Subject: New hand-held air drill

Hello,

We supply vehicle repair shops and light fabricators. They want a reversible pistol-grip pneumatic drill that doesn't blow oil mist over the work or the user's hand. Please design one for us. We expect to sell about 4,000 a year as a mid-priced tool.

It runs on oiled air at 6.3 bar, 7 bar at most. Our customers' lines end in DN 7.2 couplings of the European profile, and the drill's own air port must be a G1/4 female thread so that other fittings can be used. Spent air has to leave at least half a metre from the handle.

It must take bits from 1 to 10 mm, changed by hand with no loose key. We also want to sell the chuck as our own spare part, so please design it too. Its mount is to be 3/8-24 UNF, as on the other chucks our customers keep.

We need a free speed of 1,800 to 2,300 rpm in both directions and at least 3.5 Nm at stall. Users lean on the drill with up to 250 N and stall it often, which must do no harm. It must stop when the trigger is released, need no more than 30 N of finger force, and change direction by the thumb of the hand that holds it.

Much of the work is inside door frames and boxes. Without hoses the drill should be no longer than 240 mm over everything. A hole must be possible 28 mm from a wall beside or above the bit. Mass without hoses should be no more than 1.3 kg. Expect chips, oil and dirty hands.

We are a medium-sized tool works. Between ourselves and our regular suppliers we have presswork, welding, plastic and rubber moulding, forging, all the usual casting methods, turning, milling, gear cutting, grinding, heat treatment, plating and painting, and the normal catalogue houses.

Regards

---

**What the brief comes down to**

I size the drive for 5 Nm at the spindle, above the 3.5 Nm asked, and for 250 N of thrust. Everything on the supply side must hold 7 bar. The 28 mm wall distance governs the layout, because everything beside or above the spindle has to fit within it.

**Slow torque inside a 28 mm radius**

1. *A vane motor with one gear stage.* I estimate 0.63 Nm from the motor at stall. Driving the chuck directly would need over five times the swept volume (3.5/0.63). A vane motor can also stand still under pressure without harm.

2. *Motor, gears and chuck on one axis.* A plain pair with the same 9-tooth pinion needs a 66-tooth wheel, so the shafts lie 18.75 mm apart. With 22 mm from motor axis to housing surface, a motor above the spindle would reach 41 mm, which breaks the wall limit. Below the spindle it would fill the trigger's place. A motor in the handle loses too: its 32 mm bore is already wider than the 30 mm grip.

3. *Planetary gears, 9/24/57 teeth, module 0.5.* The ratio is 1 + 57/9 = 7.33, so a rotor at 15,000 rpm gives 2,045 rpm. The sun is cut on the rotor's end, and its 5.85 mm tips pass through the 6 mm front bearing. At 5 Nm the sun carries 0.68 Nm. Shared by three planets at 2.25 mm radius, that is 101 N a tooth.

4. *One 32 mm diameter throughout.* Motor, ring gear and spindle bearings all use it. The gear case screws on the housing's M40 x 1 nose. It is aluminium, as a steel one would weigh some 105 g more and break the mass limit. Aluminium grows more than the steel inside it: 40 K of warming takes 0.015 mm from the fits (32 x 40 x 0.0000115). The ring gear is pressed in with 0.06 mm of interference, estimated to hold 34 Nm cold and 25 Nm warm against a reaction of 4.3 Nm (5 x 57/66). The spindle bearings have 0.02 mm, of which 0.005 mm is left warm. Tolerances can use that up, so the seats' limits are still to be worked out.

**A motor that runs both ways**

5. *Rotor 23 mm across, chamber 26.32 mm, axes 1.6 mm apart.* The two nearly touch at the top, with 0.06 mm between them. Five vanes come out by 3.26 mm at most, 39% of their 8.4 mm height, so they stay well guided.

6. *Mirrored ports either side of the top.* One feeds while the other vents. The main exhaust leaves through slots at the bottom. Grooves in the end plate put air under the vanes for starting.

7. *A disc spring clamps the motor.* It gives 680 N. Air at 7 bar over the whole chamber pushes the plates apart with 381 N (0.7 x 544 mm²). The spring also follows the gasket as it settles. The rear bearing alone sets the rotor's 0.05 mm end gaps; the front one slides.

**Trigger and reverse in one bore**

8. *A rotary sleeve round the trigger's stem.* A separate reversing valve behind the motor would add length and need a second bore with its own seals. Here a brass bushing holds a zinc sleeve with a lever on its end. The lever turns 68° between stops in the housing, and the sleeve's port faces one of two feed holes.

9. *A small throttle seat upstream of the sleeve.* An O-ring seals at about 6 mm diameter, so the air holds it shut with 18 N (0.63 x 28 mm²). The spring brings the opening force to about 22 N. With the trigger released, the sleeve carries no pressure and turns easily.

10. *One 2.5 mm cross pin.* It keys the bushing and holds it and the sleeve against the air, which pushes the bushing with 108 N at 7 bar (14 mm diameter).

**Leading the mist away**

11. *Supply hose inside the exhaust hose.* An outlet in the handle would leave the mist at the hand, and a second hose alongside would be another thing to snag. Between the 21.6 mm bore and the 14 mm hose lie 212 mm², 4.2 times the supply hose's bore. Upstream the way is narrower: about 100 mm² past the inlet's hexagon and 79 mm² in the 10 mm passage to the valve, where the air must also pass a 2.2 mm gap round the sleeve's waist. The back pressure is to be tested. Air that leaks past the rotor's front bearing into the gear case joins the exhaust through four notches in the spacer's rim and a groove 1.4 mm deep under the motor. This way has about 8 mm² at its narrowest, over three times the 2.4 mm² round the rotor's collar.

12. *A cast aluminium housing, A356 aged to T6.* Its air ways turn from the motor into a handle raked by 14°, which no die-casting slide can follow. A gravity die with a sand core makes them in one piece.

**Gripping bits by hand**

13. *Three toothed jaws driven by a nut.* They slide in holes slanted at 15°. Twelve turns of the front sleeve move them 18 mm along the chuck, opening them from 0.8 to 10.4 mm. The nut bears on 34 balls, so less of the hand's torque is lost to friction.

14. *A left-hand M5 screw inside the chuck.* The 3/8-24 mount is right-handed and would loosen in reverse.

**How each family is made**

- Housing: gravity die cast, aged, machined and coated; draft on the die faces and stock on the fits.
- Reverse lever: zinc die casting, with stock on its running diameter.
- Gear case: turned from 6061 aluminium bar aged to T6, its thread cut with room for the coat; hard-anodised, then its seats are cut in one chucking.
- Spacer, washer, cap: turned free-cutting steel.
- Cylinder, plates, rotor, planets, jaws, nut, thrust ring: machined, hardened and ground where they run, so they need grinding stock.
- Ring gear: broached, so its teeth run right through.
- Spindle, chuck body: turned, threaded and drilled; the back of the body's flange is square to the jaws' holes, so the drill enters straight.
- Valve bushing, stem, inlet, hose tails: turned from bar, with lead-ins where seals enter.
- Chuck sleeves, trigger, diffuser: moulded in glass-filled nylon, with even walls and draft.
- Vanes cut from phenolic laminate; gasket die-cut; cuff moulded in nitrile rubber.
- Bought: 626 bearings, 6201 bearings with rubbing seals and C3 clearance, balls, planet bushes, pins, seals, disc spring, strainer, screws, hoses, ferrules and the DN 7.2 plug.

**Order of assembly**

1. Build the motor as a cartridge: end plate, bearing, rotor, vanes, cylinder with its pin, front plate, front bearing, gasket.
2. Push the bushing with the stem into the housing, slide in the lever, turn it and drive the cross pin. Add spring, trigger and set screw.
3. Slide in the motor, its pin in the housing's notch, then disc spring and spacer.
4. Warm the gear case to 100 °C, put in the spindle with its bearings and press in the ring gear.
5. Build the chuck and screw it on over the washer, with a 6 mm key holding the spindle from behind. Fit the left-hand screw through the open jaws.
6. Add the planets with grease and tighten the case on the housing to 40 Nm.
7. Fit inlet, strainer and diffuser, then the hoses, cuff and plug.
8. Test for leaks, run-out and speed both ways.

**Check against the brief**

- Bits 1 to 10 mm, no key: met, 0.8 to 10.4 mm. Grip at stall: to be tested.
- 3/8-24 UNF, G1/4 and DN 7.2: met. Changing the chuck means taking the gear case off, because the key that holds the spindle goes in from behind. The buyer is to be asked whether this suits a spare part; if not, the spindle needs flats within a spanner's reach.
- Length 240 mm: met, 212 mm from the shut jaws to the handle's heel.
- Wall at 28 mm: met by the tool itself, whose rear chuck sleeve is widest, at 24 mm radius. Where a side wall runs on past the handle, the user's fingers need more room than that, unless the drill is turned to bring the wall above it. Whether the work allows this is a question for the buyer.
- Exhaust half a metre away: met with the 616 mm hose stretched out; missed when looped back as drawn, with its end only some 0.2 m from the handle. It runs round the supply hose and bends with it, so both hoses must be made some 0.45 m longer to bring the end half a metre away in this loop too. No seal stops the air that leaks past the rotor's front bearing, and left in the gear case it would carry mist out behind the chuck. So it is led from there into the exhaust, and the spindle bearings have rubbing seals. Whether these hold against the exhaust's back pressure, or some mist still comes out, is to be tested.
- Trigger 30 N: not fully shown. I calculate about 24 N at 7 bar, which leaves 6 N for the friction of the stem and its O-ring, to be measured. Stop on release: to be tested.
- Free speed: to be tested; 2,045 rpm rests on the assumed rotor speed.
- Stall torque 3.5 Nm: to be tested; I estimate 4.6 Nm before losses.
- 250 N push, repeated stalls, 7 bar, oil and chips: to be tested.
- Thumb reversal: to be tested. The lever's flank stands only about 2.5 mm out of the housing; if the thumb slips, the arm must be longer. It is on the left, which suits right-handed users. For left-handed ones the need is missed, and a second arm on the right is wanted.
- Mass 1.3 kg: not shown yet. I estimate about 1.24 kg, only 5% under the limit, to be weighed; if it comes out over, the chuck's steel pieces must be lightened. The aluminium gear case weighs about 55 g; a steel one, at about 160 g, would bring the drill to 1.34 kg. The case's thread is hard-anodised so that it doesn't seize on the aluminium nose.
- Mid-priced at 4,000 a year: not costed. The chuck's many hardened pieces are the first place to look.

design.py (build123d, millimetres) builds the pieces and their assembly, and ends with product, the parts list, where each made piece names the folder of its shop programs. Its other words: bodies: what moves as one, the first standing still; joins: how the copies of a body hold; joints: a tree, each at 0 in the pose drawn; holds_by: the pair that keeps a setting, or hand, or load; flexible: thin and springy; stops: copies that meet at the end of a range; couples: gears, screws, belts and cables; followers: pushed along until they touch; springs: their two ends; order: each copy with the way it comes from, and how far; show: about six seconds of the product at work; stands: false if it is held, hung or bolted down; planet: wheels on a carrier; in_place: wound, tied or threaded where it sits; yearly: how many are made in a year; spec: the ratings, loads, sizes and flows of such a product. Part 1 of 2:

FILE: design.py
"""Reversible pistol-grip air drill with a 10 mm keyless chuck and an exhaust hose round its supply hose.
The housing's origin lies on the spindle axis at the gear case's seam, with y to the rear. Round pieces lie along their own z."""
from functools import cache
from math import acos, cos, degrees, pi, radians, tan

from build123d import *

AXIS_HEIGHT = 327
PLAY, TIGHT, CLEAR, CAST_GAP = 0.04, 0.06, 0.2, 0.7  # running fit, press fit, free gap to a machined and to a cast face
EDGE, LEAD_IN, RELIEF = 0.3, 0.8, 2  # chamfer, lead-in for an O-ring, thread relief
UP = (Align.CENTER, Align.CENTER, Align.MIN)

# Standard threads (major diameter, pitch, tap drill) and standard parts
G14, G14_PITCH, G14_DRILL = 13.157, 1.337, 11.8  # G1/4, ISO 228
UNF, UNF_PITCH, UNF_DRILL = 9.525, 1.058, 8.5  # 3/8-24 UNF chuck mount
NOSE_D, NOSE_PITCH, NOSE_L = 40, 1, 14  # M40 x 1
M3, M3_PITCH, M3_DRILL, M3_CLEAR = 3, 0.5, 2.5, 3.4
M5, M5_PITCH, M5_DRILL, M5_CLEAR = 5, 0.8, 4.2, 5.5
B626, B6201, K5 = (6, 19, 6), (12, 32, 10), 0.005  # ball bearings (bore, outside, width) and the interference of their k5 and M6 seats
VALVE_PIN, MOTOR_PIN, PIN_PLAY = (2.5, 1.5, 24), (2, 1.2, 18), 0.1  # ISO 8752 spring pins: outside, bore, length
VALVE_RING, STEM_RING, SEAT_RING = (11, 1.5), (2.2, 1), (3, 1.5)  # O-rings: bore, cord
DISC_D, DISC_BORE, DISC_T, DISC_FREE, DISC_FITTED = 28, 14.2, 0.8, 1.8, 1.3  # DIN 2093 disc spring C 28, which gives 680 N as fitted
SEAL_BORE, SEAL_D, SEAL_T = 13.5, 17, 1.5  # DIN 7603 sealing ring

# Housing. Head rows: y, half width, fullness of the flank, crease x and z, crown, half width of the neck
NOSE_ROWS = [(0, 21.5, 8.5, 15.5, 15, 21.5), (17, 22, 6, 17, 15.5, 22)]
HEAD_ROWS = [(*NOSE_ROWS[1][:5], 22.5, 12), (27, 21.5, 4, 15, 19, 23, 14), (38, 21, 4, 13.5, 20.5, 23, 14.5), (53, 20.5, 5, 13, 20.5, 22.5, 14), (70, 19.5, 7, 12.5, 20.5, 22, 8)]
BOSS_Y, BOSS_LOW, BOSS_R, BOSS_TAPER, NECK_Z, CHEEK = NOSE_ROWS[1][0], -59.5, 4, 1.5, -26, 30
BACK_Y, BACK_R, BACK_LEAN, BACK_EDGE, BLEND = 64, 26, 3, 2, 6
# Grip rows: height over the butt, front, rear, half width
GRIP_ROWS = [(0, -34.5, 17, 15.5), (4, -35, 17.5, 15.5), (10, -32.5, 16.5, 15.5), (18, -30.5, 15.5, 15), (32, -30.5, 15.5, 15), (48, -30.5, 16, 15),
             (64, -31, 15.5, 15), (82, -30.5, 13.5, 14.5), (98, -29, 11.5, 14), (116, -26, 9, 13.5)]
RAKE = 14
BUTT = Pos(0, 79.5, -125) * Rot(RAKE, 0, 0)  # on the inlet's axis, z up the handle
LABEL_AT, LABEL_L, LABEL_W, LABEL_DEEP = (-8, 8), 27, 5, 0.5
VALVE_Y, VALVE_DROP, POCKET_Y, WINDOW_W, SWING, ARM_W, DRAFT = 61, 41.5, 27.5, 7.5, 34, 7, 1.5
# Air ways. Rows: height over the butt, width, front, rear, corner radius
PLENUM_D, PLENUM_H, THROAT_W, THROAT_L = 23, 10, 9, 22
MOUTH_ROWS, ROOM_ROWS = [(0, 17, -28, -19.5, 3), (PLENUM_H, 18, -28, -19, 3)], [(PLENUM_H, 20, -26.5, -10, 8), (70, 20, -26.5, -5, 8)]
SUPPLY_D, SUPPLY_FROM, SUPPLY_L, SUPPLY_LEAN, CHEST_W, CHEST_L, CHEST_Y = 9, 22, 60, 5.5, 16, 22, 33
HOLLOW_D, HOLLOW_DEEP, ARC_DEEP, CROSSING_UP, CROSSING_L = 16, 12, 9, 20, 44
FEED_Y, FEED_SPAN, FEED_W, FEED_L, FEED_H = 52.5, 10, 5.5, 6, 30

# Motor
BORE, FLOOR_Y, GASKET_T, PLATE_T, CYLINDER_L = 32, 47, 0.5, 8.5, 38
OFFSET, ROTOR_D, ROTOR_GAP, END_PLAY, COLLAR_D, RECESS_D = 1.6, 23, 0.06, 0.05, 7.4, 15
FLOAT, FLOAT_PLAY = 0.3, 0.01  # the front bearing slides in its plate, so that the rear one alone sets the rotor's end play
MOTOR_D, CHAMBER_D = BORE - PLAY / 2, ROTOR_D + 2 * (OFFSET + ROTOR_GAP)
VANES, VANE_T, VANE_H, VANE_END, VANE_BEVEL, VANE_L = 5, 2, 8.4, 6.4, 5, CYLINDER_L - CLEAR  # air gets under a vane at its bevels
SLOT_W, SLOT_ROOT, SLOT_RUN, SAW_D = 2.1, 2.9, 25, 40  # the slots run out with the saw, above the collars
PORT_R, PORT_W, PORT_FROM, PORT_TO, NOTCH_DEEP = 12.5, 4, 28, 70, 12  # angles from the line where rotor and cylinder meet
LIFT_R, LIFT_W, LIFT_DEEP, LIFT_FROM, LIFT_TO = 6, 2.5, 1, 45, 130  # grooves that lead air under the vanes
VENTS, VENT_W, VENT_DROP = (5, 12.5), 5, 13
PIN_R, PIN_DEEP, PIN_NOTCH_W, PIN_NOTCH_DEEP = 13.5, 6, 2.6, 4  # the motor pin sits in the cylinder and ends in a cast notch

# Gearbox
MODULE, SUN, PLANET, SHIFT, BACKLASH, PLANETS = 0.5, 9, 24, 0.4, 0.03, 3
RING, ORBIT = SUN + 2 * PLANET, MODULE * (SUN + PLANET) / 2
SUN_D, PLANET_D, RING_BORE, RING_L = 5.85, 12.6, 27.5, 14.5
SPACER_T, SPACER_HOLE = 2.2, 8
LEAK_D, LEAK_DEEP, LEAK_TO = 16, 1.4, 25  # a groove milled under the motor leads the gear case's air into the exhaust chest
LEAK_NOTCHES, LEAK_R, LEAK_W = 4, 12.5, 5  # that air passes the spacer through notches in its rim, outside the planets' bushes
BUSH_D, BUSH_L, AXLE_D, AXLE_HOLE, AXLE_L, CARRIER_D, CARRIER_T, SHOULDER_D = 7, 8, 4, 3.98, 14, 24, 5.3, 17
FACE_W = BUSH_L - 2 * CLEAR  # the bushes stand proud of the planets and take their end thrust
KEY, KEY_DEEP, KEY_DRILL, KEY_DRILL_DEEP = 6, 6, 6.1, 8  # a hexagon key holds the spindle while the chuck is screwed on or off
WASHER_D, WASHER_BORE, WASHER_T, STUB_L, SCREW_L, SCREW_TAP, SCREW_DRILL = 24, 9.6, 3, 11, 20, 12, 15

# Rear faces along y, from the motor bore's floor forward
REAR_PLATE_Y = FLOOR_Y - GASKET_T
CYLINDER_Y = REAR_PLATE_Y - PLATE_T
DISC_Y = CYLINDER_Y - CYLINDER_L - PLATE_T
SPACER_Y = DISC_Y - DISC_FITTED
RING_Y = SPACER_Y - SPACER_T
BUSH_Y, BEARING_Y = RING_Y - CLEAR, RING_Y - RING_L
SPINDLE_Y = BUSH_Y - BUSH_L - CLEAR
WASHER_Y = BEARING_Y - 2 * B6201[2]
CHUCK_Y = WASHER_Y - WASHER_T

# Gear case; it is tightened to 40 Nm against the housing's shoulder
CASE_D, CASE_NOSE_D, CASE_STEP, CASE_L, CASE_HOLE = 43, 39, 35, 48.5, 26
FLATS, FLATS_FROM, FLATS_TURN = 38, 27.5, 45
CASE_TIGHT = 0.02  # interference of the spindle bearings' seats; the aluminium case loses 0.015 of it when 40 K warmer

# Chuck, z from the body's rear face
CHUCK_TURN, JAW_TIP, JAW_D, JAW_SLANT = 90, 66.5, 6, 15
CAP_D, CAP_FACE_D, CAP_HOLE, CAP_BASE, CAP_FACE = 28.5, 20.5, 13, 50, 55.5
REAR_D, FRONT_D, REAR_Z, SLEEVE_SEAM, SLEEVE_SHOULDER, SLEEVE_DRAFT = 48, 43, 0.2, 18, 44, 2
FLUTES, FLUTE_W, FLUTE_DEEP, BAND, SHOULDER_R, HEEL_R = 24, 1.4, 0.6, 2, 6, 2
# Inside the chuck
JAW_L, JAW_LAND, JAW_TEETH, JAW_PITCH, TOOTH_DEEP, TURNS = 44, 0.4, 16, 1.5, 1.05, 12  # shut, 5 mm of smooth back still lie in the body's nose
THREAD_PLAY, THREAD_DEEP, THREAD_TIP = 0.15, 0.6, 0.4
NUT_Z, NUT_THREAD_L, NUT_L, NUT_D, NUT_RECESS = 25, 6, 9.5, 36.5, 30
BALLS, BALL_D, BALL_CIRCLE, RACE_D, RACE_Z, RACE_T = 34, 3, 33.2, 30, 23, 1.8
HUB_D, HUB_L, SHANK_D, FLANGE_D, FLANGE_Z, NECK_D, NECK_TO, BODY_D = 17, 7.5, 18.5, 34.5, 18, 20, 38, 23
BIT_BORE, BIT_FLOOR, HEAD_BORE, HEAD_FLOOR, MOUNT_TAP, MOUNT_DRILL = 10.5, 36.5, 8.8, 21, 13, 15.5
CAP_SEAT, CAP_SKIRT, CAP_Z, CAP_WALL, SLEEVE_WALL, SLEEVE_WEB = 19.5, 23, 47, 1, 3, 3.5
BITE = 0.04  # nut and hub are knurled and bite some 0.2 into the sleeves; they are drawn plain
SLOPE, JAW_BACK = tan(radians(JAW_SLANT)), TURNS * JAW_PITCH
JAW_TRAVEL = JAW_BACK / cos(radians(JAW_SLANT))
JAW = Pos(0, 0, JAW_TIP) * Rot(0, -JAW_SLANT, 0) * Pos(0, 0, -JAW_L)  # the first jaw, shut; its origin is its tail

# Valve, z from the bushing's inner end
BUSHING_D, BUSHING_FROM, BUSHING_TO, BUSHING_PLAY, WELL_D, WELL_DEEP = 18, 4, VALVE_Y - POCKET_Y, 0.03, 13.5, 6.5
SEAT_D, SEAT_DEEP, SEAT_BORE, SEAT_T = 6.6, 1.2, 5.4, 2.2  # the seat is in the bushing, so a shut throttle leaves the sleeve free of pressure
SLEEVE_D, SLEEVE_TO, PIVOT_D, PIVOT_FROM, PIVOT_TO, PIVOT_BORE = 14, 27.5, 9, 2.7, 5.5, 6  # the bushing's two bores for the sleeve
FEED_Z, FEED_D, EXHAUST_Z, EXHAUST_D, PAD_TO, WAIST_D, WAIST_TO = 9.5, 5, 18.5, 10, 13.5, 9.6, 23
BUSHING_SEAL_Z, SLEEVE_SEAL_Z, SEAL_W, SEAL_ROOT = 2, 25.5, 2, 11.5
CROSS_Z, CROSS_UP, CROSS_W = 30, 5.75, 2.8
POPPET_D, POPPET_T, POPPET_ROOT, POPPET_GROOVE, POPPET_LIP = 7.8, 1.5, 3.2, 1.7, 0.8  # the lip stands two thirds of the seat ring's cord high
STEM_D, STEM_NECK, STEM_NECK_TO, STEM_SEAL_Z, STEM_SEAL_W, STEM_SEAL_ROOT = 4, 2.5, 16, 21, 1.5, 2.3
NOTCH_D, NOTCH_W, TIP_L, SET_SCREW_Z, SET_SCREW_L = 3.2, 3.6, 10, 6, 8
SPRING_D, SPRING_WIRE, SPRING_L, SPRING_FREE, SPRING_BORE = 6.4, 0.5, 9.5, 15, 7

# Reverse lever and trigger
LEVER_Z, LEVER_T, LEVER_R, KNURL_PITCH, KNURL_DEEP, STROKE = BUSHING_TO + CAST_GAP, 6, 21.5, 1.5, 0.15, 3.5
SLEEVE_L, TRIGGER_Z = LEVER_Z + LEVER_T, LEVER_Z + LEVER_T + STROKE
TRIGGER_W, TRIGGER_H, TRIGGER_L, CORNER_R, FINGER_R, FINGER_DROP, FINGER_DEEP = 12, 22, 16.5, 2.5, 28, 3, 3.5
TRIGGER_TAIL, TAIL_T, TAIL_SIDE = 5, 1.8, 4

# Air inlet and diffuser, z down from the butt
STUD_L, STUD_RELIEF, SOCKET_TAP, SOCKET_DRILL = 15, 11.3, 16, 18.5
INLET_HEX, INLET_L, INLET_ROUND, TAIL_HEX, TAIL_HEX_L, BARB_L, BARB_BORE = 18, 22, 13, 18, 5, 18, 6.3
STRAINER_L, STRAINER_RIM, GAUZE_T, GAUZE_PITCH = 2, 0.5, 0.2, 1.5
COVER_T, COVER_W, COVER_FRONT, SPIGOT_D, SPIGOT_BORE, SPIGOT_L, HOOK_D, HOOK_Z = 3, 30, 31, 25, 22, 11, 27, 7
COVER_SCREWS, COVER_TAP, COVER_DRILL = [(-8.5, -16), (8.5, -16)], 7.5, 9

# Hoses. Runs: length, degrees of bend
CUFF_D, CUFF_L = 30, 28
CUFF_RIBS, STRETCH = 3, 0.5  # ribs that the cuff grips, and its undersize
DUCT_D, DUCT_ROOT, DUCT_SHALLOW, DUCT_BORE, RIB_PITCH, HOSE_D, HOSE_BORE = 25, 22.8, 24.3, 21.6, 3, 14, 8
DUCT_FROM = COVER_T + CUFF_L - CUFF_RIBS * RIB_PITCH
HOSE_FROM, LOOP_FROM = 2 * SEAL_T + INLET_L + TAIL_HEX_L - PLENUM_H, 38
LOOP = [(12, -7), (21, 1), (72, 26), (81, 71), (51, 26), (222, 63.5)]
DUCT_RUN = [(LOOP_FROM - DUCT_FROM, 0), *LOOP, (141, 0)]
HOSE_RUN = [(LOOP_FROM - HOSE_FROM, 0), *LOOP, (30, -1.5), (93, 0), (42, 8.5), (21, 0)]
LOOP_TURN, FERRULE_D, FERRULE_L, SOCKET_HEX, SOCKET_L, PLUG_HEX, PLUG_HEX_L, PLUG_BORE = 145, 15.6, 18, 18, 17, 17, 4.5, 7.2
PLUG_STUD, PLUG_TAP, PLUG_DRILL = 9, 11, 13.5  # the plug's G1/4 stud as sold, and its socket


def steps(*lengths, start=0, way=-1):
    """Corners (diameter, z) of a turned outline. A step: diameter, z at its end, chamfers at its start and end. way=1 for a bore."""
    corners = []
    for d, end, first, last in ((*step, 0, 0)[:4] for step in lengths):
        corners += [(d + 2 * way * first, start), (d, start + first), (d, end - last), (d + 2 * way * last, end)]
        start = end
    return list(dict.fromkeys(corners))


def section(outside, bore=None):
    """Half section of a round piece, to be revolved about z."""
    bore = bore or [(0, outside[0][1]), (0, outside[-1][1])]
    return Face(Wire.make_polygon([(d / 2, 0, z) for d, z in outside + bore[::-1]]))


def polar(radius, angle):
    return Vector(radius, 0).rotate(Axis.Z, angle)


def along(y, turn=0, drop=0):
    """A place on the spindle's axis, or below it, with z toward the bit and y up."""
    return Pos(0, y, -drop) * Rot(90, 0, turn)


VALVE = along(VALVE_Y, drop=VALVE_DROP)


def gear(teeth, shift, tip_d, thinner=BACKLASH, root_d=None):
    """Outline of a 20 degree involute wheel with a tooth on the x axis."""
    pressure = radians(20)
    base = MODULE * teeth / 2 * cos(pressure)
    root = (root_d or MODULE * (teeth - 2.5 + 2 * shift)) / 2
    half = (pi / 2 + 2 * shift * tan(pressure) - thinner / MODULE) / teeth + tan(pressure) - pressure
    radii = [root + (tip_d / 2 - root) * k / 5 for k in range(6)]
    rolls = [acos(min(base / r, 1)) for r in radii]
    flank = [(r, degrees(half - tan(roll) + roll)) for r, roll in zip(radii, rolls)]
    edges, pitch = [], 360 / teeth
    for at in (k * pitch for k in range(teeth)):
        rise, fall = [polar(r, at - a) for r, a in flank], [polar(r, at + a) for r, a in flank[::-1]]
        edges += [Edge.make_spline(rise), Edge.make_three_point_arc(rise[-1], polar(tip_d / 2, at), fall[0]), Edge.make_spline(fall),
                  Edge.make_three_point_arc(fall[-1], polar(root, at + pitch / 2), rise[0].rotate(Axis.Z, pitch))]
    return Face(Wire(edges))


def ports():
    """The forward and the reverse port, either side of the top."""
    with BuildSketch() as pair:
        SlotArc(Edge.make_circle(PORT_R, start_angle=90 + PORT_FROM, end_angle=90 + PORT_TO), PORT_W)
        mirror(about=Plane.YZ)
    return pair.sketch


# ---- Housing

def head_section(y, half, full, crease_x, crease_z, crown, neck=None):
    cheek = polar(half, -CHEEK)
    with BuildSketch(Plane.XZ.offset(-y)) as outline:
        with BuildLine():
            Bezier((half, 0), (half, full), (crease_x, crease_z))
            if neck:
                TangentArc((half, 0), cheek, tangent=(0, -1))
                Spline(cheek, (neck, NECK_Z), tangents=[polar(1, -CHEEK - 90), Vector(-BOSS_TAPER, BOSS_LOW - NECK_Z).normalized()])
                FilletPolyline((neck, NECK_Z), (neck - BOSS_TAPER, BOSS_LOW + 0.5), (0, BOSS_LOW), radius=BOSS_R)
            mirror(about=Plane.YZ)
            ThreePointArc((-crease_x, crease_z), (0, crown), (crease_x, crease_z))
            if not neck:
                ThreePointArc((-half, 0), (0, -half), (half, 0))
        make_face()
    return outline.sketch


def grip_section(height, front, rear, half):
    ease = 0.08 * (rear - front)
    with BuildSketch(Plane(BUTT).offset(height)) as outline:
        with BuildLine():
            Bezier((0, front), (0.9 * half, front + 0.5), (1.15 * half, front + ease), (1.15 * half, rear - ease), (0.9 * half, rear - 0.5), (0, rear))
            mirror(about=Plane.YZ)
        make_face()
    return outline.sketch


@cache
def housing_body():
    """The outside, as cast."""
    grip = Solid.make_loft([grip_section(*row).wire() for row in GRIP_ROWS])
    with BuildPart() as body:
        loft([head_section(*row) for row in HEAD_ROWS])
        with BuildSketch(Pos(0, BACK_Y, 0) * Rot(BACK_LEAN, 0, 0) * Pos(0, -BACK_Y)):
            SlotOverall(2 * BACK_Y, 2 * BACK_R, rotation=90)
        extrude(amount=100, both=True, mode=Mode.INTERSECT)
        fillet(body.faces().sort_by(Axis.Y)[-1].edges(), BACK_EDGE)
        head = body.part
        add(grip)
        fillet(new_edges(head, grip, combined=body.part), BLEND)
        loft([head_section(*row) for row in NOSE_ROWS])
        with BuildPart(mode=Mode.SUBTRACT):  # label field
            with BuildSketch(Plane(BUTT * Plane.YZ.location * Pos(LABEL_AT))):
                SlotOverall(LABEL_L, LABEL_W)
            extrude(amount=20, taper=-2 * DRAFT)
            add(Pos(-LABEL_DEEP, 0, 0) * grip, mode=Mode.SUBTRACT)
        for reach in (0, 2 * LEVER_R):  # the lever's window, whose ends stop it
            corner = polar(ARM_W / 2, 90 + SWING) + polar(reach, SWING)
            with BuildSketch(Plane.YZ.offset(corner.X)), Locations((POCKET_Y - WINDOW_W / 2, -VALVE_DROP)):
                Rectangle(WINDOW_W + 2 * reach * tan(radians(DRAFT)), 2 * corner.Y)
        loft(mode=Mode.SUBTRACT)
    return body.part


def trigger_pocket():
    """Keeps the trigger from turning; the lever goes in through the slot in its side."""
    with BuildPart() as pocket:
        with BuildSketch(Plane(along(POCKET_Y, drop=VALVE_DROP))):
            RectangleRounded(TRIGGER_W + 2 * CAST_GAP, TRIGGER_H + 2 * CAST_GAP, CORNER_R)
            Rectangle(LEVER_R, ARM_W + 2 * CAST_GAP, align=(Align.MIN, Align.CENTER))
        extrude(amount=POCKET_Y - BOSS_Y, taper=-DRAFT)
    return pocket.part


def floor_pockets(stock=0):  # two arcs lead the air up to the ports, round a lightening pocket
    floor, deep, bottom_w = FLOOR_Y - stock, ARC_DEEP + stock, PORT_W - 0.8
    arc = section([(2 * PORT_R + bottom_w, -deep), (2 * PORT_R + PORT_W, 0)], [(2 * PORT_R - bottom_w, -deep), (2 * PORT_R - PORT_W, 0)])
    with BuildPart() as pockets:
        with BuildSketch(Plane(along(floor))):
            Circle(HOLLOW_D / 2)
        extrude(amount=-HOLLOW_DEEP - stock, taper=2 * DRAFT)
        with BuildSketch(Plane(along(floor))):  # notch for the motor pin's end
            SlotCenterPoint((0, PIN_R / 2), (0, PIN_R), PIN_NOTCH_W)
        extrude(amount=-PIN_NOTCH_DEEP - stock, taper=DRAFT)
        for side in (1, -1):
            with Locations(along(floor, 90 + side * PORT_FROM), along(floor, -90 + side * PORT_FROM)), Locations((PORT_R, 0, -deep)):
                Cone(bottom_w / 2, PORT_W / 2, deep, align=UP)
            revolve(along(floor, side * 90 - PORT_FROM) * arc, Axis.Y, 180 - 2 * PORT_FROM)
    return pockets.part


@cache
def air_ways():  # a sand core in a gravity die, as no die-casting slide follows the handle's rake
    with BuildPart() as ways:
        for rows in (MOUTH_ROWS, ROOM_ROWS):  # exhaust room
            for height, width, front, rear, corner in rows:
                with BuildSketch(Plane(BUTT * Pos(0, (front + rear) / 2, height))):
                    RectangleRounded(width, rear - front, corner)
            loft()
        with BuildSketch(Plane(BUTT)):  # plenum round the inlet, and its throat
            Circle(PLENUM_D / 2)
            Rectangle(THROAT_W, THROAT_L, align=(Align.CENTER, Align.MAX))
        extrude(amount=PLENUM_H)
        with Locations(BUTT * Pos(0, 0, SUPPLY_FROM) * Rot(-SUPPLY_LEAN, 0, 0)):  # inlet passage
            Cylinder(SUPPLY_D / 2, SUPPLY_L, align=UP)
        with Locations(VALVE * Pos(0, CROSSING_UP, EXHAUST_Z) * Rot(90, 0, 0)):  # exhaust passage across the valve
            Cylinder(EXHAUST_D / 2, CROSSING_L, align=UP)
        with BuildSketch(), Locations((0, CHEST_Y)):  # exhaust chest under the cylinder
            RectangleRounded(CHEST_W, CHEST_L, 5)
        extrude(amount=NECK_Z)
        with BuildSketch(Plane.XY.offset(-VALVE_DROP)), Locations((0, FEED_Y)), GridLocations(FEED_SPAN, 0, 2, 1):  # forward and reverse feed
            SlotOverall(FEED_L, FEED_W, rotation=90)
        extrude(amount=FEED_H)
    return ways.part

NOSE_OUTSIDE = steps((NOSE_D - 1.4 * NOSE_PITCH, RELIEF), (NOSE_D, NOSE_L, 0, 0.7 * NOSE_PITCH))
MOTOR_BORE = steps((BORE, NOSE_L, 0, LEAD_IN), start=-FLOOR_Y, way=1)
VALVE_BORE = [*steps((WELL_D, -CAST_GAP), (SLEEVE_D, BUSHING_FROM - LEAD_IN), start=-WELL_DEEP), (SLEEVE_D + LEAD_IN, BUSHING_FROM),
              *steps((BUSHING_D, VALVE_Y - BOSS_Y), start=BUSHING_FROM)]
CROSS = Pos(0, CROSS_UP, CROSS_Z) * Rot(0, 90, 0)  # the pin that keys the bushing and holds it and the sleeve endwise

def make_housing():
    with BuildPart() as housing:
        add(housing_body())
        revolve(along(0) * section(NOSE_OUTSIDE), Axis.Y)
        add([trigger_pocket(), floor_pockets(), air_ways()], mode=Mode.SUBTRACT)
        revolve(along(0) * section(MOTOR_BORE), Axis.Y, mode=Mode.SUBTRACT)
        with Locations(along(LEAK_TO, drop=BORE / 2 + LEAK_DEEP - LEAK_D / 2)):
            Cylinder(LEAK_D / 2, LEAK_TO + NOSE_L, align=UP, mode=Mode.SUBTRACT)
        revolve(VALVE * section(VALVE_BORE), VALVE.z_axis, mode=Mode.SUBTRACT)
        with Locations(VALVE * CROSS):
            Hole(VALVE_PIN[0] / 2)
        with Locations(BUTT):
            Hole(G14 / 2, PLENUM_H + SOCKET_TAP)
            Hole(G14_DRILL / 2, PLENUM_H + SOCKET_DRILL)
            with Locations(*COVER_SCREWS):
                Hole(M3 / 2, COVER_TAP)
                Hole(M3_DRILL / 2, COVER_DRILL)
    return housing.part


CASE_OUTSIDE = steps((CASE_D, CASE_STEP, CLEAR, 1.5), (CASE_NOSE_D, CASE_L, 0, 1))
CASE_INSIDE = steps((NOSE_D, NOSE_L - 1), (NOSE_D + CLEAR, NOSE_L + RELIEF), (BORE, -BEARING_Y, EDGE), (BORE - CASE_TIGHT, -WASHER_Y), (CASE_HOLE, CASE_L), way=1)


def make_gear_case():
    with BuildPart() as case:
        revolve(section(CASE_OUTSIDE, CASE_INSIDE))
        with Locations((0, 0, FLATS_FROM)), PolarLocations(FLATS / 2, 2):
            Box(5, CASE_D, CASE_L, align=(Align.MIN, Align.CENTER, Align.MIN), mode=Mode.SUBTRACT)
    return case.part


# ---- Motor

def make_gasket():
    with BuildPart() as gasket:
        with BuildSketch():
            Circle((BORE - CLEAR) / 2)
            Circle(HOLLOW_D / 2, mode=Mode.SUBTRACT)  # clears the bearing's inner ring
            add(ports(), mode=Mode.SUBTRACT)
            with Locations((0, PIN_R)):
                Circle(MOTOR_PIN[0] / 2, mode=Mode.SUBTRACT)
        extrude(amount=GASKET_T)
    return gasket.part


PLATE_OUTSIDE = steps((MOTOR_D, PLATE_T, EDGE, EDGE))
PLATE_INSIDE = steps((B626[1] - K5, B626[2], EDGE), (RECESS_D, B626[2] + 2 * CLEAR), (COLLAR_D + CLEAR, PLATE_T), way=1)
FRONT_PLATE_INSIDE = steps((B626[1] + FLOAT_PLAY, B626[2] + FLOAT, EDGE), (COLLAR_D + CLEAR, PLATE_T), way=1)
LIFT_PATH = [polar(PORT_R, 90 + LIFT_FROM), polar(LIFT_R, 90 + LIFT_FROM), polar(LIFT_R, 90 + LIFT_TO)]


def make_end_plate():
    with BuildPart() as plate:
        revolve(section(PLATE_OUTSIDE, PLATE_INSIDE))
        extrude(ports(), PLATE_T, dir=(0, 0, 1), mode=Mode.SUBTRACT)
        with Locations((0, PIN_R)):
            Hole((MOTOR_PIN[0] + PIN_PLAY) / 2)
        with BuildSketch(Plane.XY.offset(PLATE_T)):
            SlotCenterPoint((LIFT_PATH[0] + LIFT_PATH[1]) / 2, LIFT_PATH[0], LIFT_W)
            SlotArc(Edge.make_circle(LIFT_R, start_angle=90 + LIFT_FROM, end_angle=90 + LIFT_TO), LIFT_W)
            mirror(about=Plane.YZ)
        extrude(amount=-LIFT_DEEP, mode=Mode.SUBTRACT)
    return plate.part


def make_front_plate():
    with BuildPart() as plate:
        revolve(section(PLATE_OUTSIDE, FRONT_PLATE_INSIDE))
    return plate.part


CYLINDER_OUTSIDE = steps((MOTOR_D, CYLINDER_L, EDGE))


def make_cylinder():
    with BuildPart() as cylinder:
        revolve(Rot(0, 0, -90) * section(CYLINDER_OUTSIDE))
        with Locations((0, -OFFSET)):
            Hole(CHAMBER_D / 2)
        with Locations((0, PIN_R)):
            Hole(MOTOR_PIN[0] / 2, PIN_DEEP)
        extrude(ports(), NOTCH_DEEP, dir=(0, 0, 1), mode=Mode.SUBTRACT)
        with Locations([(0, -VENT_DROP, z) for z in VENTS]):
            Box(BORE, BORE, VENT_W, align=(Align.CENTER, Align.MAX, Align.CENTER), mode=Mode.SUBTRACT)
    return cylinder.part


VANE_TURNS = [360 / VANES * k for k in range(VANES)]
WEB, JOURNAL = PLATE_T - B626[2], B626[0] + K5
PINION_Z, PINION_END = CYLINDER_Y - BUSH_Y + CLEAR, CYLINDER_Y - BUSH_Y + BUSH_L - CLEAR
ROTOR_OUTSIDE = steps((JOURNAL, -WEB, EDGE), (COLLAR_D, END_PLAY), (ROTOR_D, CYLINDER_L - END_PLAY), (COLLAR_D, CYLINDER_L + WEB),
                      (JOURNAL, CYLINDER_L + PLATE_T, 0, EDGE), (MODULE * (SUN - 2.5 + 2 * SHIFT) - 0.05, PINION_Z), (SUN_D, PINION_END), start=EDGE - PLATE_T)


def make_rotor():
    with BuildPart() as rotor:
        revolve(section(ROTOR_OUTSIDE[:-2]))
        extrude(Pos(0, 0, PINION_Z) * gear(SUN, SHIFT, SUN_D), PINION_END - PINION_Z)
        with BuildSketch(*[Plane.XZ.rotated((0, 0, turn)) for turn in VANE_TURNS]), Locations((SLOT_ROOT + SAW_D / 2, CYLINDER_L / 2)):
            SlotCenterToCenter(SLOT_RUN, SAW_D, rotation=90)
        extrude(amount=SLOT_W / 2, both=True, mode=Mode.SUBTRACT)
    return rotor.part


def make_vane():
    with BuildPart() as vane:
        with BuildSketch():
            Polygon((0, 0), (0, -VANE_H), (VANE_L / 2 - VANE_BEVEL, -VANE_H), (VANE_L / 2, -VANE_END), (VANE_L / 2, 0), align=None)
            mirror(about=Plane.YZ)
        extrude(amount=VANE_T / 2, both=True)
    return vane.part


# ---- Gearbox

SPACER_OUTSIDE = steps((DISC_BORE - CLEAR, 0, CLEAR), (BORE - CLEAR / 2, SPACER_T, EDGE, CLEAR), start=-DISC_T)  # its boss centres the disc spring


def make_spacer():
    with BuildPart() as spacer:
        revolve(section(SPACER_OUTSIDE))
        Hole(SPACER_HOLE / 2)
        with PolarLocations(LEAK_R, LEAK_NOTCHES):
            Box(BORE, LEAK_W, BORE, align=(Align.MIN, Align.CENTER, Align.CENTER), mode=Mode.SUBTRACT)
    return spacer.part


RING_SEAT = NOSE_L + RELIEF + RING_Y  # behind it a pilot for the housing's bore, before it a press fit that holds 25 Nm in the warm case
RING_OUTSIDE = steps((BORE - PLAY, RING_SEAT - LEAD_IN, CLEAR)) + steps((BORE + TIGHT, RING_L, 0, EDGE), start=RING_SEAT)


def ring_teeth():
    return gear(RING, -SHIFT, MODULE * (RING + 2.5 - 2 * SHIFT), -BACKLASH, RING_BORE).rotate(Axis.Z, 180 / RING)


def make_ring_gear():
    with BuildPart() as ring:
        revolve(section(RING_OUTSIDE))
        extrude(ring_teeth(), RING_L, mode=Mode.SUBTRACT)
    return ring.part


def make_planet():
    with BuildPart() as planet:
        extrude(gear(PLANET, -SHIFT, PLANET_D), FACE_W)
        Hole(BUSH_D / 2)
    return planet.part


SPINDLE_L = SPINDLE_Y - CHUCK_Y + STUB_L
SPINDLE_OUTSIDE = steps((CARRIER_D, CARRIER_T, EDGE, EDGE), (SHOULDER_D, SPINDLE_Y - BEARING_Y),
                        (B6201[0] + K5, SPINDLE_Y - WASHER_Y - 3 * CLEAR, 0, EDGE), (UNF, SPINDLE_L, 0, 0.8))


def make_spindle():
    with BuildPart() as spindle:
        revolve(section(SPINDLE_OUTSIDE))
        with PolarLocations(ORBIT, PLANETS):
            Hole(AXLE_HOLE / 2, SPINDLE_Y - BEARING_Y)  # the pins are pressed in flush with the shoulder
        Hole(KEY_DRILL / 2, KEY_DRILL_DEEP)
        with BuildSketch():
            RegularPolygon(KEY / 2, 6, major_radius=False)
        extrude(amount=KEY_DEEP, mode=Mode.SUBTRACT)
        with Locations((0, 0, SPINDLE_L)):
            Hole(M5 / 2, SCREW_TAP)  # left-hand
            Hole(M5_DRILL / 2, SCREW_DRILL)
    return spindle.part


WASHER_OUTSIDE = steps((SHOULDER_D, 1, EDGE), (WASHER_D, WASHER_T, EDGE, EDGE))  # clamps the inner rings, and backs the chuck's rear sleeve


def make_chuck_washer():
    with BuildPart() as washer:
        revolve(section(WASHER_OUTSIDE))
        Hole(WASHER_BORE / 2)
    return washer.part


# ---- Chuck

def jaw_cone(z):
    """Diameter over the jaws' backs at z."""
    return JAW_D / cos(radians(JAW_SLANT)) + 2 * (JAW_TIP - z) * SLOPE


BODY_L = CAP_FACE - CAP_WALL
BODY_OUTSIDE = [*steps((HUB_D, HUB_L, 0.5), (SHANK_D, FLANGE_Z)),  # the flange's back is square to the jaws' holes
                *steps((FLANGE_D, RACE_Z, 0, EDGE), (RACE_D - CLEAR / 2, RACE_Z + RACE_T - EDGE), (NECK_D, NECK_TO), (BODY_D, CAP_Z - EDGE, 0, 0.5),
                       (CAP_SEAT + TIGHT, BODY_L, 0, 0.5), start=FLANGE_Z + (FLANGE_D - SHANK_D) / 2 * SLOPE)]
BODY_INSIDE = steps((UNF, MOUNT_TAP), (UNF_DRILL, MOUNT_DRILL), (M5_CLEAR, HEAD_FLOOR), (HEAD_BORE, BIT_FLOOR), (BIT_BORE, BODY_L))


def make_chuck_body():
    with BuildPart() as body:
        revolve(section(BODY_OUTSIDE, BODY_INSIDE))
        with PolarLocations(0, 3), Locations(JAW):
            Cylinder(JAW_D / 2, 2 * JAW_L, mode=Mode.SUBTRACT)
    return body.part


TOOTH_ARC = jaw_cone(NUT_Z + NUT_THREAD_L) / 2 - TOOTH_DEEP  # the teeth are curved to the nut's smallest turn


def tooth_gaps(number):
    """Radius and z at the bottom of each gap of jaw 0, 1 or 2: each lies a third of a pitch further on."""
    return [(jaw_cone(z) / 2 - TOOTH_DEEP, z) for z in (NUT_Z + JAW_PITCH * (k + number / 3 - 0.5) for k in range(JAW_TEETH + 1))]


def make_jaw(number):
    chuck, flank = JAW.inverse(), 2 * tan(radians(30))
    gap = Solid.revolve(section([(2 * TOOTH_ARC + 4, -flank), (2 * TOOTH_ARC + 4, flank)], [(2 * TOOTH_ARC, 0)]), 60, Axis.Z).rotate(Axis.Z, -30)
    with BuildPart() as jaw:
        Cylinder((JAW_D - PLAY) / 2, JAW_L + 1, align=UP)
        with BuildSketch(chuck), Locations((0.01, 0)):  # two flanks that meet the other jaws, and the gripping land
            Polygon(*[polar(r, a) for r, a in ((2 * JAW_LAND, -60), (40, -60), (40, 60), (2 * JAW_LAND, 60))], align=None)
        extrude(amount=JAW_TIP, mode=Mode.INTERSECT)
        for radius, z in tooth_gaps(number):
            add(chuck * Pos(radius - TOOTH_ARC, 0, z) * gap, mode=Mode.SUBTRACT)
    return jaw.part


NUT_RACE = RACE_Z + RACE_T + BALL_D
NUT_OUTSIDE = steps((RACE_D, NUT_RACE), (NUT_D, NUT_Z + NUT_L, 0, 0.5), start=NUT_Z)
NUT_INSIDE = [(jaw_cone(z) - 2 * THREAD_DEEP, z) for z in (NUT_Z, NUT_Z + NUT_THREAD_L)] + steps((NUT_RECESS, NUT_Z + NUT_L), start=NUT_Z + NUT_THREAD_L)


def thread_groove(turns):
    """Section of the nut's conical right-hand thread of 60 degrees, so many turns from its rear face"""
    z, tip, mouth = NUT_Z + turns * JAW_PITCH, THREAD_TIP / 2, THREAD_TIP / 2 + 0.95 * tan(radians(30))
    root = jaw_cone(z) + 2 * THREAD_PLAY
    return section([(root, z - tip), (root, z + tip)], [(root - 1.9, z - mouth), (root - 1.9, z + mouth)]).rotate(Axis.Z, 360 * turns)


def make_chuck_nut():  # one ring that passes over the body's nose, as the shop can't crack a nut in halves
    with BuildPart() as nut:
        revolve(section(NUT_OUTSIDE, NUT_INSIDE))
        for turn in range(-1, round(NUT_THREAD_L / JAW_PITCH) + 1):
            loft([thread_groove(turn + k / 24) for k in range(25)], mode=Mode.SUBTRACT)
    return nut.part


RACE_OUTSIDE_D, RACE_BORE = NUT_D - 2 * CLEAR, RACE_D + CLEAR


def make_thrust_ring():
    with BuildPart() as ring:
        Cylinder(RACE_OUTSIDE_D / 2, RACE_T, align=UP)
        Hole(RACE_BORE / 2)
    return ring.part


def flutes(d, z, way):
    """Grooves between the grip ribs of a sleeve that is d across at its rim z; they begin behind a plain band and run that way."""
    with BuildPart() as grooves:
        with BuildSketch(*[Rot(0, 0, 360 / FLUTES * k) * Pos(d / 2, 0, z) * Rot(0, -way * SLEEVE_DRAFT, 0) * Pos(0, 0, way * BAND) for k in range(FLUTES)]):
            Trapezoid(2 * FLUTE_W - 0.8, 2 * FLUTE_DEEP, 60, rotation=90)
        extrude(amount=way * CAP_BASE)
    return grooves.part


FRONT_ENDS = SLEEVE_SEAM + 3 * CLEAR, CAP_BASE - 2 * CLEAR


def make_front_sleeve():
    (back, front), seat = FRONT_ENDS, NUT_D / 2 - BITE
    with BuildPart() as sleeve:
        with BuildSketch(Plane.XZ) as wall:
            shoulder = (FRONT_D / 2 - (SLEEVE_SHOULDER - back) * tan(radians(SLEEVE_DRAFT)), SLEEVE_SHOULDER)
            Polygon((FRONT_D / 2, back), shoulder, (CAP_D / 2 + 0.5, front), (CAP_SKIRT / 2 + 0.15, front), (CAP_SKIRT / 2 + 0.25, CAP_Z),
                    (seat - 1.1, SLEEVE_SHOULDER - 2), (seat - 1, NUT_Z + NUT_L), (seat, NUT_Z + NUT_L), (seat, NUT_RACE), (seat + 0.7, back), align=None)
            fillet(wall.vertices().sort_by_distance(shoulder)[0], SHOULDER_R)
        revolve(axis=Axis.Z)
        add(flutes(FRONT_D, back, 1), mode=Mode.SUBTRACT)
    return sleeve.part


def make_rear_sleeve():
    back, rim, web = REAR_Z, REAR_D / 2, REAR_Z + SLEEVE_WEB
    heel = rim - (SLEEVE_SEAM - back) * tan(radians(SLEEVE_DRAFT))
    tail = (JAW * Pos(0, 0, -JAW_TRAVEL - PLAY)).position  # a ring rib stops the open jaws' tails
    with BuildPart() as sleeve:
        with BuildSketch(Plane.XZ) as wall:
            Polygon((HUB_D / 2 - BITE, back), (heel, back), (rim, SLEEVE_SEAM), (rim - SLEEVE_WALL, SLEEVE_SEAM), (heel - SLEEVE_WALL, web),
                    (tail.X + 1.1, web), (tail.X + 1, tail.Z + SLOPE), (tail.X - 1, tail.Z - SLOPE), (tail.X - 1.1, web),
                    (HUB_D / 2 + SLEEVE_WALL, web), (HUB_D / 2 + SLEEVE_WALL - 0.2, HUB_L), (HUB_D / 2 - BITE, HUB_L), align=None)
            fillet(wall.vertices().filter_by_position(Axis.Y, web - EDGE, web + EDGE), 0.8)
            fillet(wall.vertices().sort_by_distance((heel, back))[0], HEEL_R)
        revolve(axis=Axis.Z)
        add(flutes(REAR_D, SLEEVE_SEAM, -1), mode=Mode.SUBTRACT)
    return sleeve.part


CAP_OUTSIDE = [*steps((CAP_SKIRT, CAP_BASE, EDGE), (CAP_D, CAP_BASE + 0.6), start=CAP_Z), (CAP_FACE_D, CAP_FACE)]
CAP_INSIDE = steps((CAP_SEAT, BODY_L, EDGE), (CAP_HOLE, CAP_FACE), start=CAP_Z, way=1)


def make_nose_cap():
    with BuildPart() as cap:
        revolve(section(CAP_OUTSIDE, CAP_INSIDE))
    return cap.part


# ---- Valve

BUSHING_OUTSIDE = steps((SLEEVE_D - CLEAR / 2, BUSHING_SEAL_Z - SEAL_W / 2, EDGE), (SEAL_ROOT, BUSHING_SEAL_Z + SEAL_W / 2), (SLEEVE_D - CLEAR / 2, BUSHING_FROM),
                        (BUSHING_D - BUSHING_PLAY, BUSHING_TO, EDGE, EDGE))
BUSHING_INSIDE = [(SEAT_D, 0), *steps((SEAT_BORE, SEAT_T), (PIVOT_D - CLEAR, PIVOT_FROM), (PIVOT_D, PIVOT_TO), (SLEEVE_D, SLEEVE_TO), start=SEAT_DEEP),
                  *steps((SLEEVE_D + LEAD_IN, BUSHING_TO), start=SLEEVE_TO + LEAD_IN)]  # the sleeve's O-ring passes the pin's hole unsqueezed


def make_valve_bushing():
    with BuildPart() as bushing:
        revolve(section(BUSHING_OUTSIDE, BUSHING_INSIDE))
        with Locations([Pos(0, 0, FEED_Z) * Rot(0, 0, turn) * Rot(-90, 0, 0) for turn in (SWING, -SWING)]):
            Cylinder(FEED_D / 2, BUSHING_D, align=UP, mode=Mode.SUBTRACT)
        with Locations(Pos(0, 0, EXHAUST_Z) * Rot(90, 0, 0)):
            Hole(EXHAUST_D / 2)
        with Locations(CROSS):
            Hole((VALVE_PIN[0] + PIN_PLAY) / 2)
    return bushing.part


LAND, SLEEVE_FROM, PAD_FROM = SLEEVE_D - PLAY, PIVOT_FROM + CLEAR, PIVOT_TO + CLEAR
SLEEVE_OUTSIDE = steps((PIVOT_D - PLAY, PAD_FROM, CLEAR), (LAND, SLEEVE_SEAL_Z - SEAL_W / 2), (SEAL_ROOT, SLEEVE_SEAL_Z + SEAL_W / 2), (LAND, CROSS_Z - CROSS_W / 2),
                       (2 * CROSS_UP - CROSS_W, CROSS_Z + CROSS_W / 2), (LAND, SLEEVE_L), start=SLEEVE_FROM)  # air pushes on the pivot's end only

SLEEVE_INSIDE = [*steps((PIVOT_BORE, PAD_TO - 1), start=SLEEVE_FROM), *steps((STEM_D, TRIGGER_Z - SPRING_L), (SPRING_BORE, SLEEVE_L), start=PAD_TO + 1)]


def waist():
    """The room round the sleeve through which spent air and the idle port vent; a pad is left round the feed port"""
    with BuildPart() as room:
        revolve(section([(BUSHING_D, 0), (BUSHING_D, WAIST_TO + 0.5)], [(WAIST_D, 0), (WAIST_D, WAIST_TO - 0.5)]))
        with BuildSketch(Plane.ZX):
            Rectangle(2 * PAD_TO, WAIST_D - 0.1)
        extrude(amount=SLEEVE_D, taper=DRAFT, mode=Mode.SUBTRACT)
    return room.part

def lever_arm():
    with BuildPart() as arm:
        with BuildSketch(Plane.YZ), Locations((0, LEVER_Z + LEVER_T / 2)):
            RectangleRounded(ARM_W, LEVER_T, CORNER_R)
        extrude(amount=LEVER_R)
        for turn in (45, -45):  # knurled end
            with BuildSketch(Pos(LEVER_R, 0, LEVER_Z + LEVER_T / 2) * Rot(turn, 0, 0)), GridLocations(0, KNURL_PITCH, 1, 5):
                Polygon((-KNURL_DEEP, 0), (0, -0.65), (KNURL_DEEP, 0), (0, 0.65))
            extrude(amount=ARM_W, both=True, mode=Mode.SUBTRACT)
    return arm.part


def make_reverse_lever():
    with BuildPart() as lever:
        revolve(section(SLEEVE_OUTSIDE))
        add(lever_arm())
        add(waist(), mode=Mode.SUBTRACT)
        revolve(section(SLEEVE_INSIDE), mode=Mode.SUBTRACT)
        with Locations(Pos(0, 0, FEED_Z) * Rot(-90, 0, 0)):
            Cylinder(FEED_D / 2, SLEEVE_D, align=UP, mode=Mode.SUBTRACT)
    return lever.part


NOTCH_Z = TRIGGER_Z + SET_SCREW_Z
STEM_OUTSIDE = steps((POPPET_D, 0), (POPPET_ROOT, POPPET_GROOVE), (SEAT_BORE - CLEAR, POPPET_GROOVE + POPPET_LIP), (STEM_NECK, STEM_NECK_TO),
                     (STEM_D - PLAY, STEM_SEAL_Z - STEM_SEAL_W / 2), (STEM_SEAL_ROOT, STEM_SEAL_Z + STEM_SEAL_W / 2),
                     (STEM_D - PLAY, NOTCH_Z - NOTCH_W / 2), (NOTCH_D, NOTCH_Z + NOTCH_W / 2), (STEM_D - PLAY, TRIGGER_Z + TIP_L, 0, CLEAR), start=-POPPET_T)


def make_valve_stem():
    with BuildPart() as stem:
        revolve(section(STEM_OUTSIDE))
    return stem.part


def make_valve_spring():
    return tube(SPRING_D, SPRING_D - 2 * SPRING_WIRE, SPRING_L)


SET_SCREW = Pos(0, -TRIGGER_H / 2, SET_SCREW_Z) * Rot(90, 0, 0)


def trigger_blank():
    with BuildPart() as trigger:
        with BuildSketch(Plane.XY.offset(-TRIGGER_TAIL)):
            RectangleRounded(TRIGGER_W, TRIGGER_H, CORNER_R)
        extrude(amount=TRIGGER_TAIL + TRIGGER_L + 1, taper=1)
        with BuildSketch(Plane.YZ), Locations((-FINGER_DROP, TRIGGER_L - FINGER_DEEP + FINGER_R)):  # hollow for the finger
            Circle(FINGER_R)
        extrude(amount=TRIGGER_W, both=True, mode=Mode.SUBTRACT)
        fillet(trigger.faces().sort_by(Axis.Z)[-1].edges(), 1.2)
        with BuildSketch(Plane.XY):  # clears the lever and leaves two tails in the housing's pocket
            Rectangle(2 * TRIGGER_W, TRIGGER_H - 2 * TAIL_T)
            with Locations((TAIL_SIDE, 0)):
                Rectangle(TRIGGER_W, 2 * TRIGGER_H, align=(Align.MIN, Align.CENTER))
        extrude(amount=-TRIGGER_TAIL, taper=-1, mode=Mode.SUBTRACT)
        with BuildSketch(Plane.XY), Locations((0, 6.4)):  # cored from behind
            RectangleRounded(8, 5, 1)
        extrude(amount=11.5, taper=1, mode=Mode.SUBTRACT)
        with BuildSketch(SET_SCREW):  # cored from below, round the screw's boss
            RectangleRounded(9, 9, 1.5)
            Circle(M3, mode=Mode.SUBTRACT)
        extrude(amount=-6.5, taper=1, mode=Mode.SUBTRACT)
    return trigger.part


def make_trigger():
    with BuildPart() as trigger:
        add(trigger_blank())
        Cylinder(STEM_D / 2, TIP_L, align=UP, mode=Mode.SUBTRACT)
        with Locations(SET_SCREW):
            Hole(M3 / 2, TRIGGER_H / 2)
    return trigger.part


# ---- Inlet and hoses; z points away from the handle

def stud(length=STUD_L):  # G1/4, with its relief
    return steps((G14, -RELIEF, 1), (STUD_RELIEF, 0), start=-length)


def barb(start):  # ribs and a lead-in for a hose of 8 mm bore
    rings = [step for z in (4, 8, 12) for step in ((HOSE_BORE, start + z), (HOSE_BORE + 0.8, start + z + 1.5))]
    return [*steps(*rings, start=start), (HOSE_BORE - 0.3, start + BARB_L)]


def hexagon(flats, end, start=0):
    """Turned outline over a hexagon, with its corners chamfered."""
    over = flats / cos(pi / 6) + 0.1
    return [(flats - 0.4, start), (over, start + 0.9), (over, end - 0.9), (flats - 0.4, end)]


def fitting(flats, outside, inside):
    with BuildPart() as part:
        revolve(section(outside, inside))
        with BuildSketch():
            RegularPolygon(flats / 2, 6, major_radius=False)
        extrude(amount=50, both=True, mode=Mode.INTERSECT)
    return part.part


INLET = (INLET_HEX, stud() + steps((SEAL_D, INLET_ROUND)) + hexagon(INLET_HEX, INLET_L, INLET_ROUND),  # slim where the exhaust passes it
         steps((HOSE_BORE, INLET_L - SOCKET_DRILL), (G14_DRILL, INLET_L - SOCKET_TAP), (G14, INLET_L), start=-STUD_L))
MALE_TAIL = TAIL_HEX, stud() + hexagon(TAIL_HEX, TAIL_HEX_L) + barb(TAIL_HEX_L), steps((BARB_BORE, TAIL_HEX_L + BARB_L), start=-STUD_L)
FEMALE_TAIL = SOCKET_HEX, hexagon(SOCKET_HEX, SOCKET_L) + barb(SOCKET_L), steps((G14, PLUG_TAP), (G14_DRILL, PLUG_DRILL), (BARB_BORE, SOCKET_L + BARB_L))


def make_air_inlet():
    return fitting(*INLET)


def make_male_tail():
    return fitting(*MALE_TAIL)


def make_female_tail():
    return fitting(*FEMALE_TAIL)


SPIGOT = [*steps((SPIGOT_D, HOOK_Z), (HOOK_D, HOOK_Z + 1), start=COVER_T), (SPIGOT_D - 0.5, SPIGOT_L)]  # its barb holds the cuff


def make_diffuser():  # covers the exhaust room and leads its air into the cuff
    with BuildPart() as diffuser:
        with BuildSketch():
            SlotCenterPoint((0, (COVER_FRONT - COVER_W / 2) / 2), (0, 0), COVER_W)
        extrude(amount=COVER_T, taper=2)
        revolve(section(SPIGOT))
        Cone(SPIGOT_BORE / 2 + 0.1, SPIGOT_BORE / 2, SPIGOT_L, align=UP, mode=Mode.SUBTRACT)
        with Locations([(x, -y) for x, y in COVER_SCREWS]):
            Hole(M3_CLEAR / 2)
    return diffuser.part


def ribs(first, last, root):
    """Diameters and distances along the exhaust hose."""
    return [(d, RIB_PITCH * (k + quarter / 4)) for k in range(first, last) for quarter, d in enumerate((DUCT_D, DUCT_D, root, root))]


def make_cuff():
    beads = [(d, DUCT_FROM + z) for d, z in ribs(0, CUFF_RIBS, DUCT_ROOT)]  # they catch between the hose's ribs
    with BuildPart() as cuff:
        revolve(section(steps((CUFF_D, CUFF_L)), [(d - STRETCH, z - COVER_T) for d, z in SPIGOT + beads] + [(DUCT_D - STRETCH, CUFF_L)]))
        fillet(cuff.edges().group_by(Axis.Z)[-1].sort_by(SortBy.RADIUS)[-1], 1)
    return cuff.part


# ---- Bought parts

def tube(outside, bore, length, lead_in=0):
    with BuildPart() as part:
        revolve(section(steps((outside, length, lead_in, lead_in))))
        if bore:
            Hole(bore / 2)
    return part.part


def o_ring(bore, cord):
    return Torus((bore + cord) / 2, cord / 2)


def make_bearing(bore, outside, width):
    """Inner ring, and outer ring with its shields."""
    inner, shield = bore + 0.32 * (outside - bore), outside - 0.3 * (outside - bore)
    with BuildPart() as outer:
        revolve(section(steps((outside, width)), steps((shield, EDGE), (inner + 0.1, width - EDGE), (shield, width))))
    return tube(inner, bore, width), outer.part


def make_disc_spring():  # at its free height
    rise = DISC_FREE - DISC_T
    with BuildPart() as disc:
        revolve(section([(DISC_D, 0), (DISC_D, DISC_T)], [(DISC_BORE, rise), (DISC_BORE, DISC_FREE)]))
    return disc.part


def make_strainer():  # its fine gauze is drawn coarse
    with BuildPart() as strainer:
        revolve(section(steps((G14_DRILL + TIGHT, STRAINER_L, CLEAR))))
        Hole(G14_DRILL / 2 - STRAINER_RIM, STRAINER_L - GAUZE_T)
        with GridLocations(GAUZE_PITCH, GAUZE_PITCH, 5, 5):
            Box(GAUZE_PITCH - GAUZE_T, GAUZE_PITCH - GAUZE_T, STRAINER_L, align=UP, mode=Mode.SUBTRACT)
    return strainer.part


def make_screw(d, length, head_d, head_h, key):
    with BuildPart() as screw:
        revolve(section(steps((d, 0, 0.12 * d), (head_d, head_h, 0, 0.2 * head_h), start=-length)))
        with BuildSketch(Plane.XY.offset(head_h)):
            RegularPolygon(key / 2, 6, major_radius=False)
        extrude(amount=-0.6 * key, mode=Mode.SUBTRACT)
    return screw.part


def hose_path(run):
    with BuildLine() as path:
        leg = Line((0, 0), (0, run[0][0]))
        for length, bend in run[1:]:
            leg = JernArc(leg @ 1, leg % 1, length / abs(radians(bend)), -bend) if bend else PolarLine(leg @ 1, length, direction=leg % 1)
    return Plane.XZ * Wire(path.edges())


def hoop(path, distance, d):
    """A circle square to a hose's path."""
    share = min(distance / path.length, 1)
    return Wire.make_circle(d / 2, Plane(path @ share, x_dir=(0, 1, 0), z_dir=path % share))


def make_supply_hose():  # its braid is left out
    path = hose_path(HOSE_RUN)
    with BuildPart() as hose:
        sweep(Face(hoop(path, 0, HOSE_D), [hoop(path, 0, HOSE_BORE)]), path)
    return hose.part


def make_exhaust_hose():  # smooth inside, and with shallow ribs outside the cuff
    path = hose_path(DUCT_RUN)
    outline = ribs(0, CUFF_RIBS, DUCT_ROOT) + ribs(CUFF_RIBS, round(path.length / RIB_PITCH), DUCT_SHALLOW) + [(DUCT_D, path.length)]
    hoops = [hoop(path, distance, d) for d, distance in outline]
    ends = [Face(hoops[0], [hoop(path, 0, DUCT_BORE)]), Face(hoops[-1], [hoop(path, path.length, DUCT_BORE)])]
    return Solid(Shell([*Shell.make_loft(hoops, ruled=True).faces(), *Shell.sweep(hoop(path, 0, DUCT_BORE), path).faces(), *ends]))


def make_ferrule():
    outside = [(FERRULE_D - 0.8 * crimp, z) for crimp, z in ((1, 0), (1, 5.5), (0, 6.5), (0, 9), (1, 10), (1, FERRULE_L))]
    with BuildPart() as ferrule:
        revolve(section(outside, [(d - 1.2, z) for d, z in outside]))
        with PolarLocations(FERRULE_D / 2 - EDGE, 8):  # ridges between the crimping jaws
            Box(0.5, 0.6, FERRULE_L, align=UP)
    return ferrule.part


def make_quick_plug():  # European profile, DN 7.2
    nipple = [(d, PLUG_HEX_L + z) for d, z in ((12, 0), (12, 9.5), (9.6, 10.7), (9.6, 12.5), (12, 13.7), (12, 15), (10, 15.7), (10, 19.5), (9, 20))]
    return fitting(PLUG_HEX, stud(PLUG_STUD) + hexagon(PLUG_HEX, PLUG_HEX_L) + nipple, steps((PLUG_BORE, nipple[-1][1]), start=-PLUG_STUD))


# ---- Places in the product

TOOL = Pos(0, 0, AXIS_HEIGHT)
MOTOR, CHUCK, THROTTLE = TOOL * along(CYLINDER_Y), TOOL * along(CHUCK_Y, CHUCK_TURN), TOOL * VALVE
DOWN = TOOL * BUTT * Rot(180, 0, 0)
HOSE = DOWN * Pos(0, 0, HOSE_FROM) * Rot(0, 0, LOOP_TURN)
HOSE_END = HOSE * Pos(hose_path(HOSE_RUN) @ 1) * Rot(0, sum(bend for _, bend in HOSE_RUN), 0)
PLUG = HOSE_END * Pos(0, 0, SOCKET_L + SEAL_T)
ORBITS = [TOOL * along(BUSH_Y, 360 / PLANETS * k) * Pos(ORBIT, 0, 0) for k in range(PLANETS)]
JAWS = [CHUCK * Rot(0, 0, 120 * k) * JAW for k in range(3)]
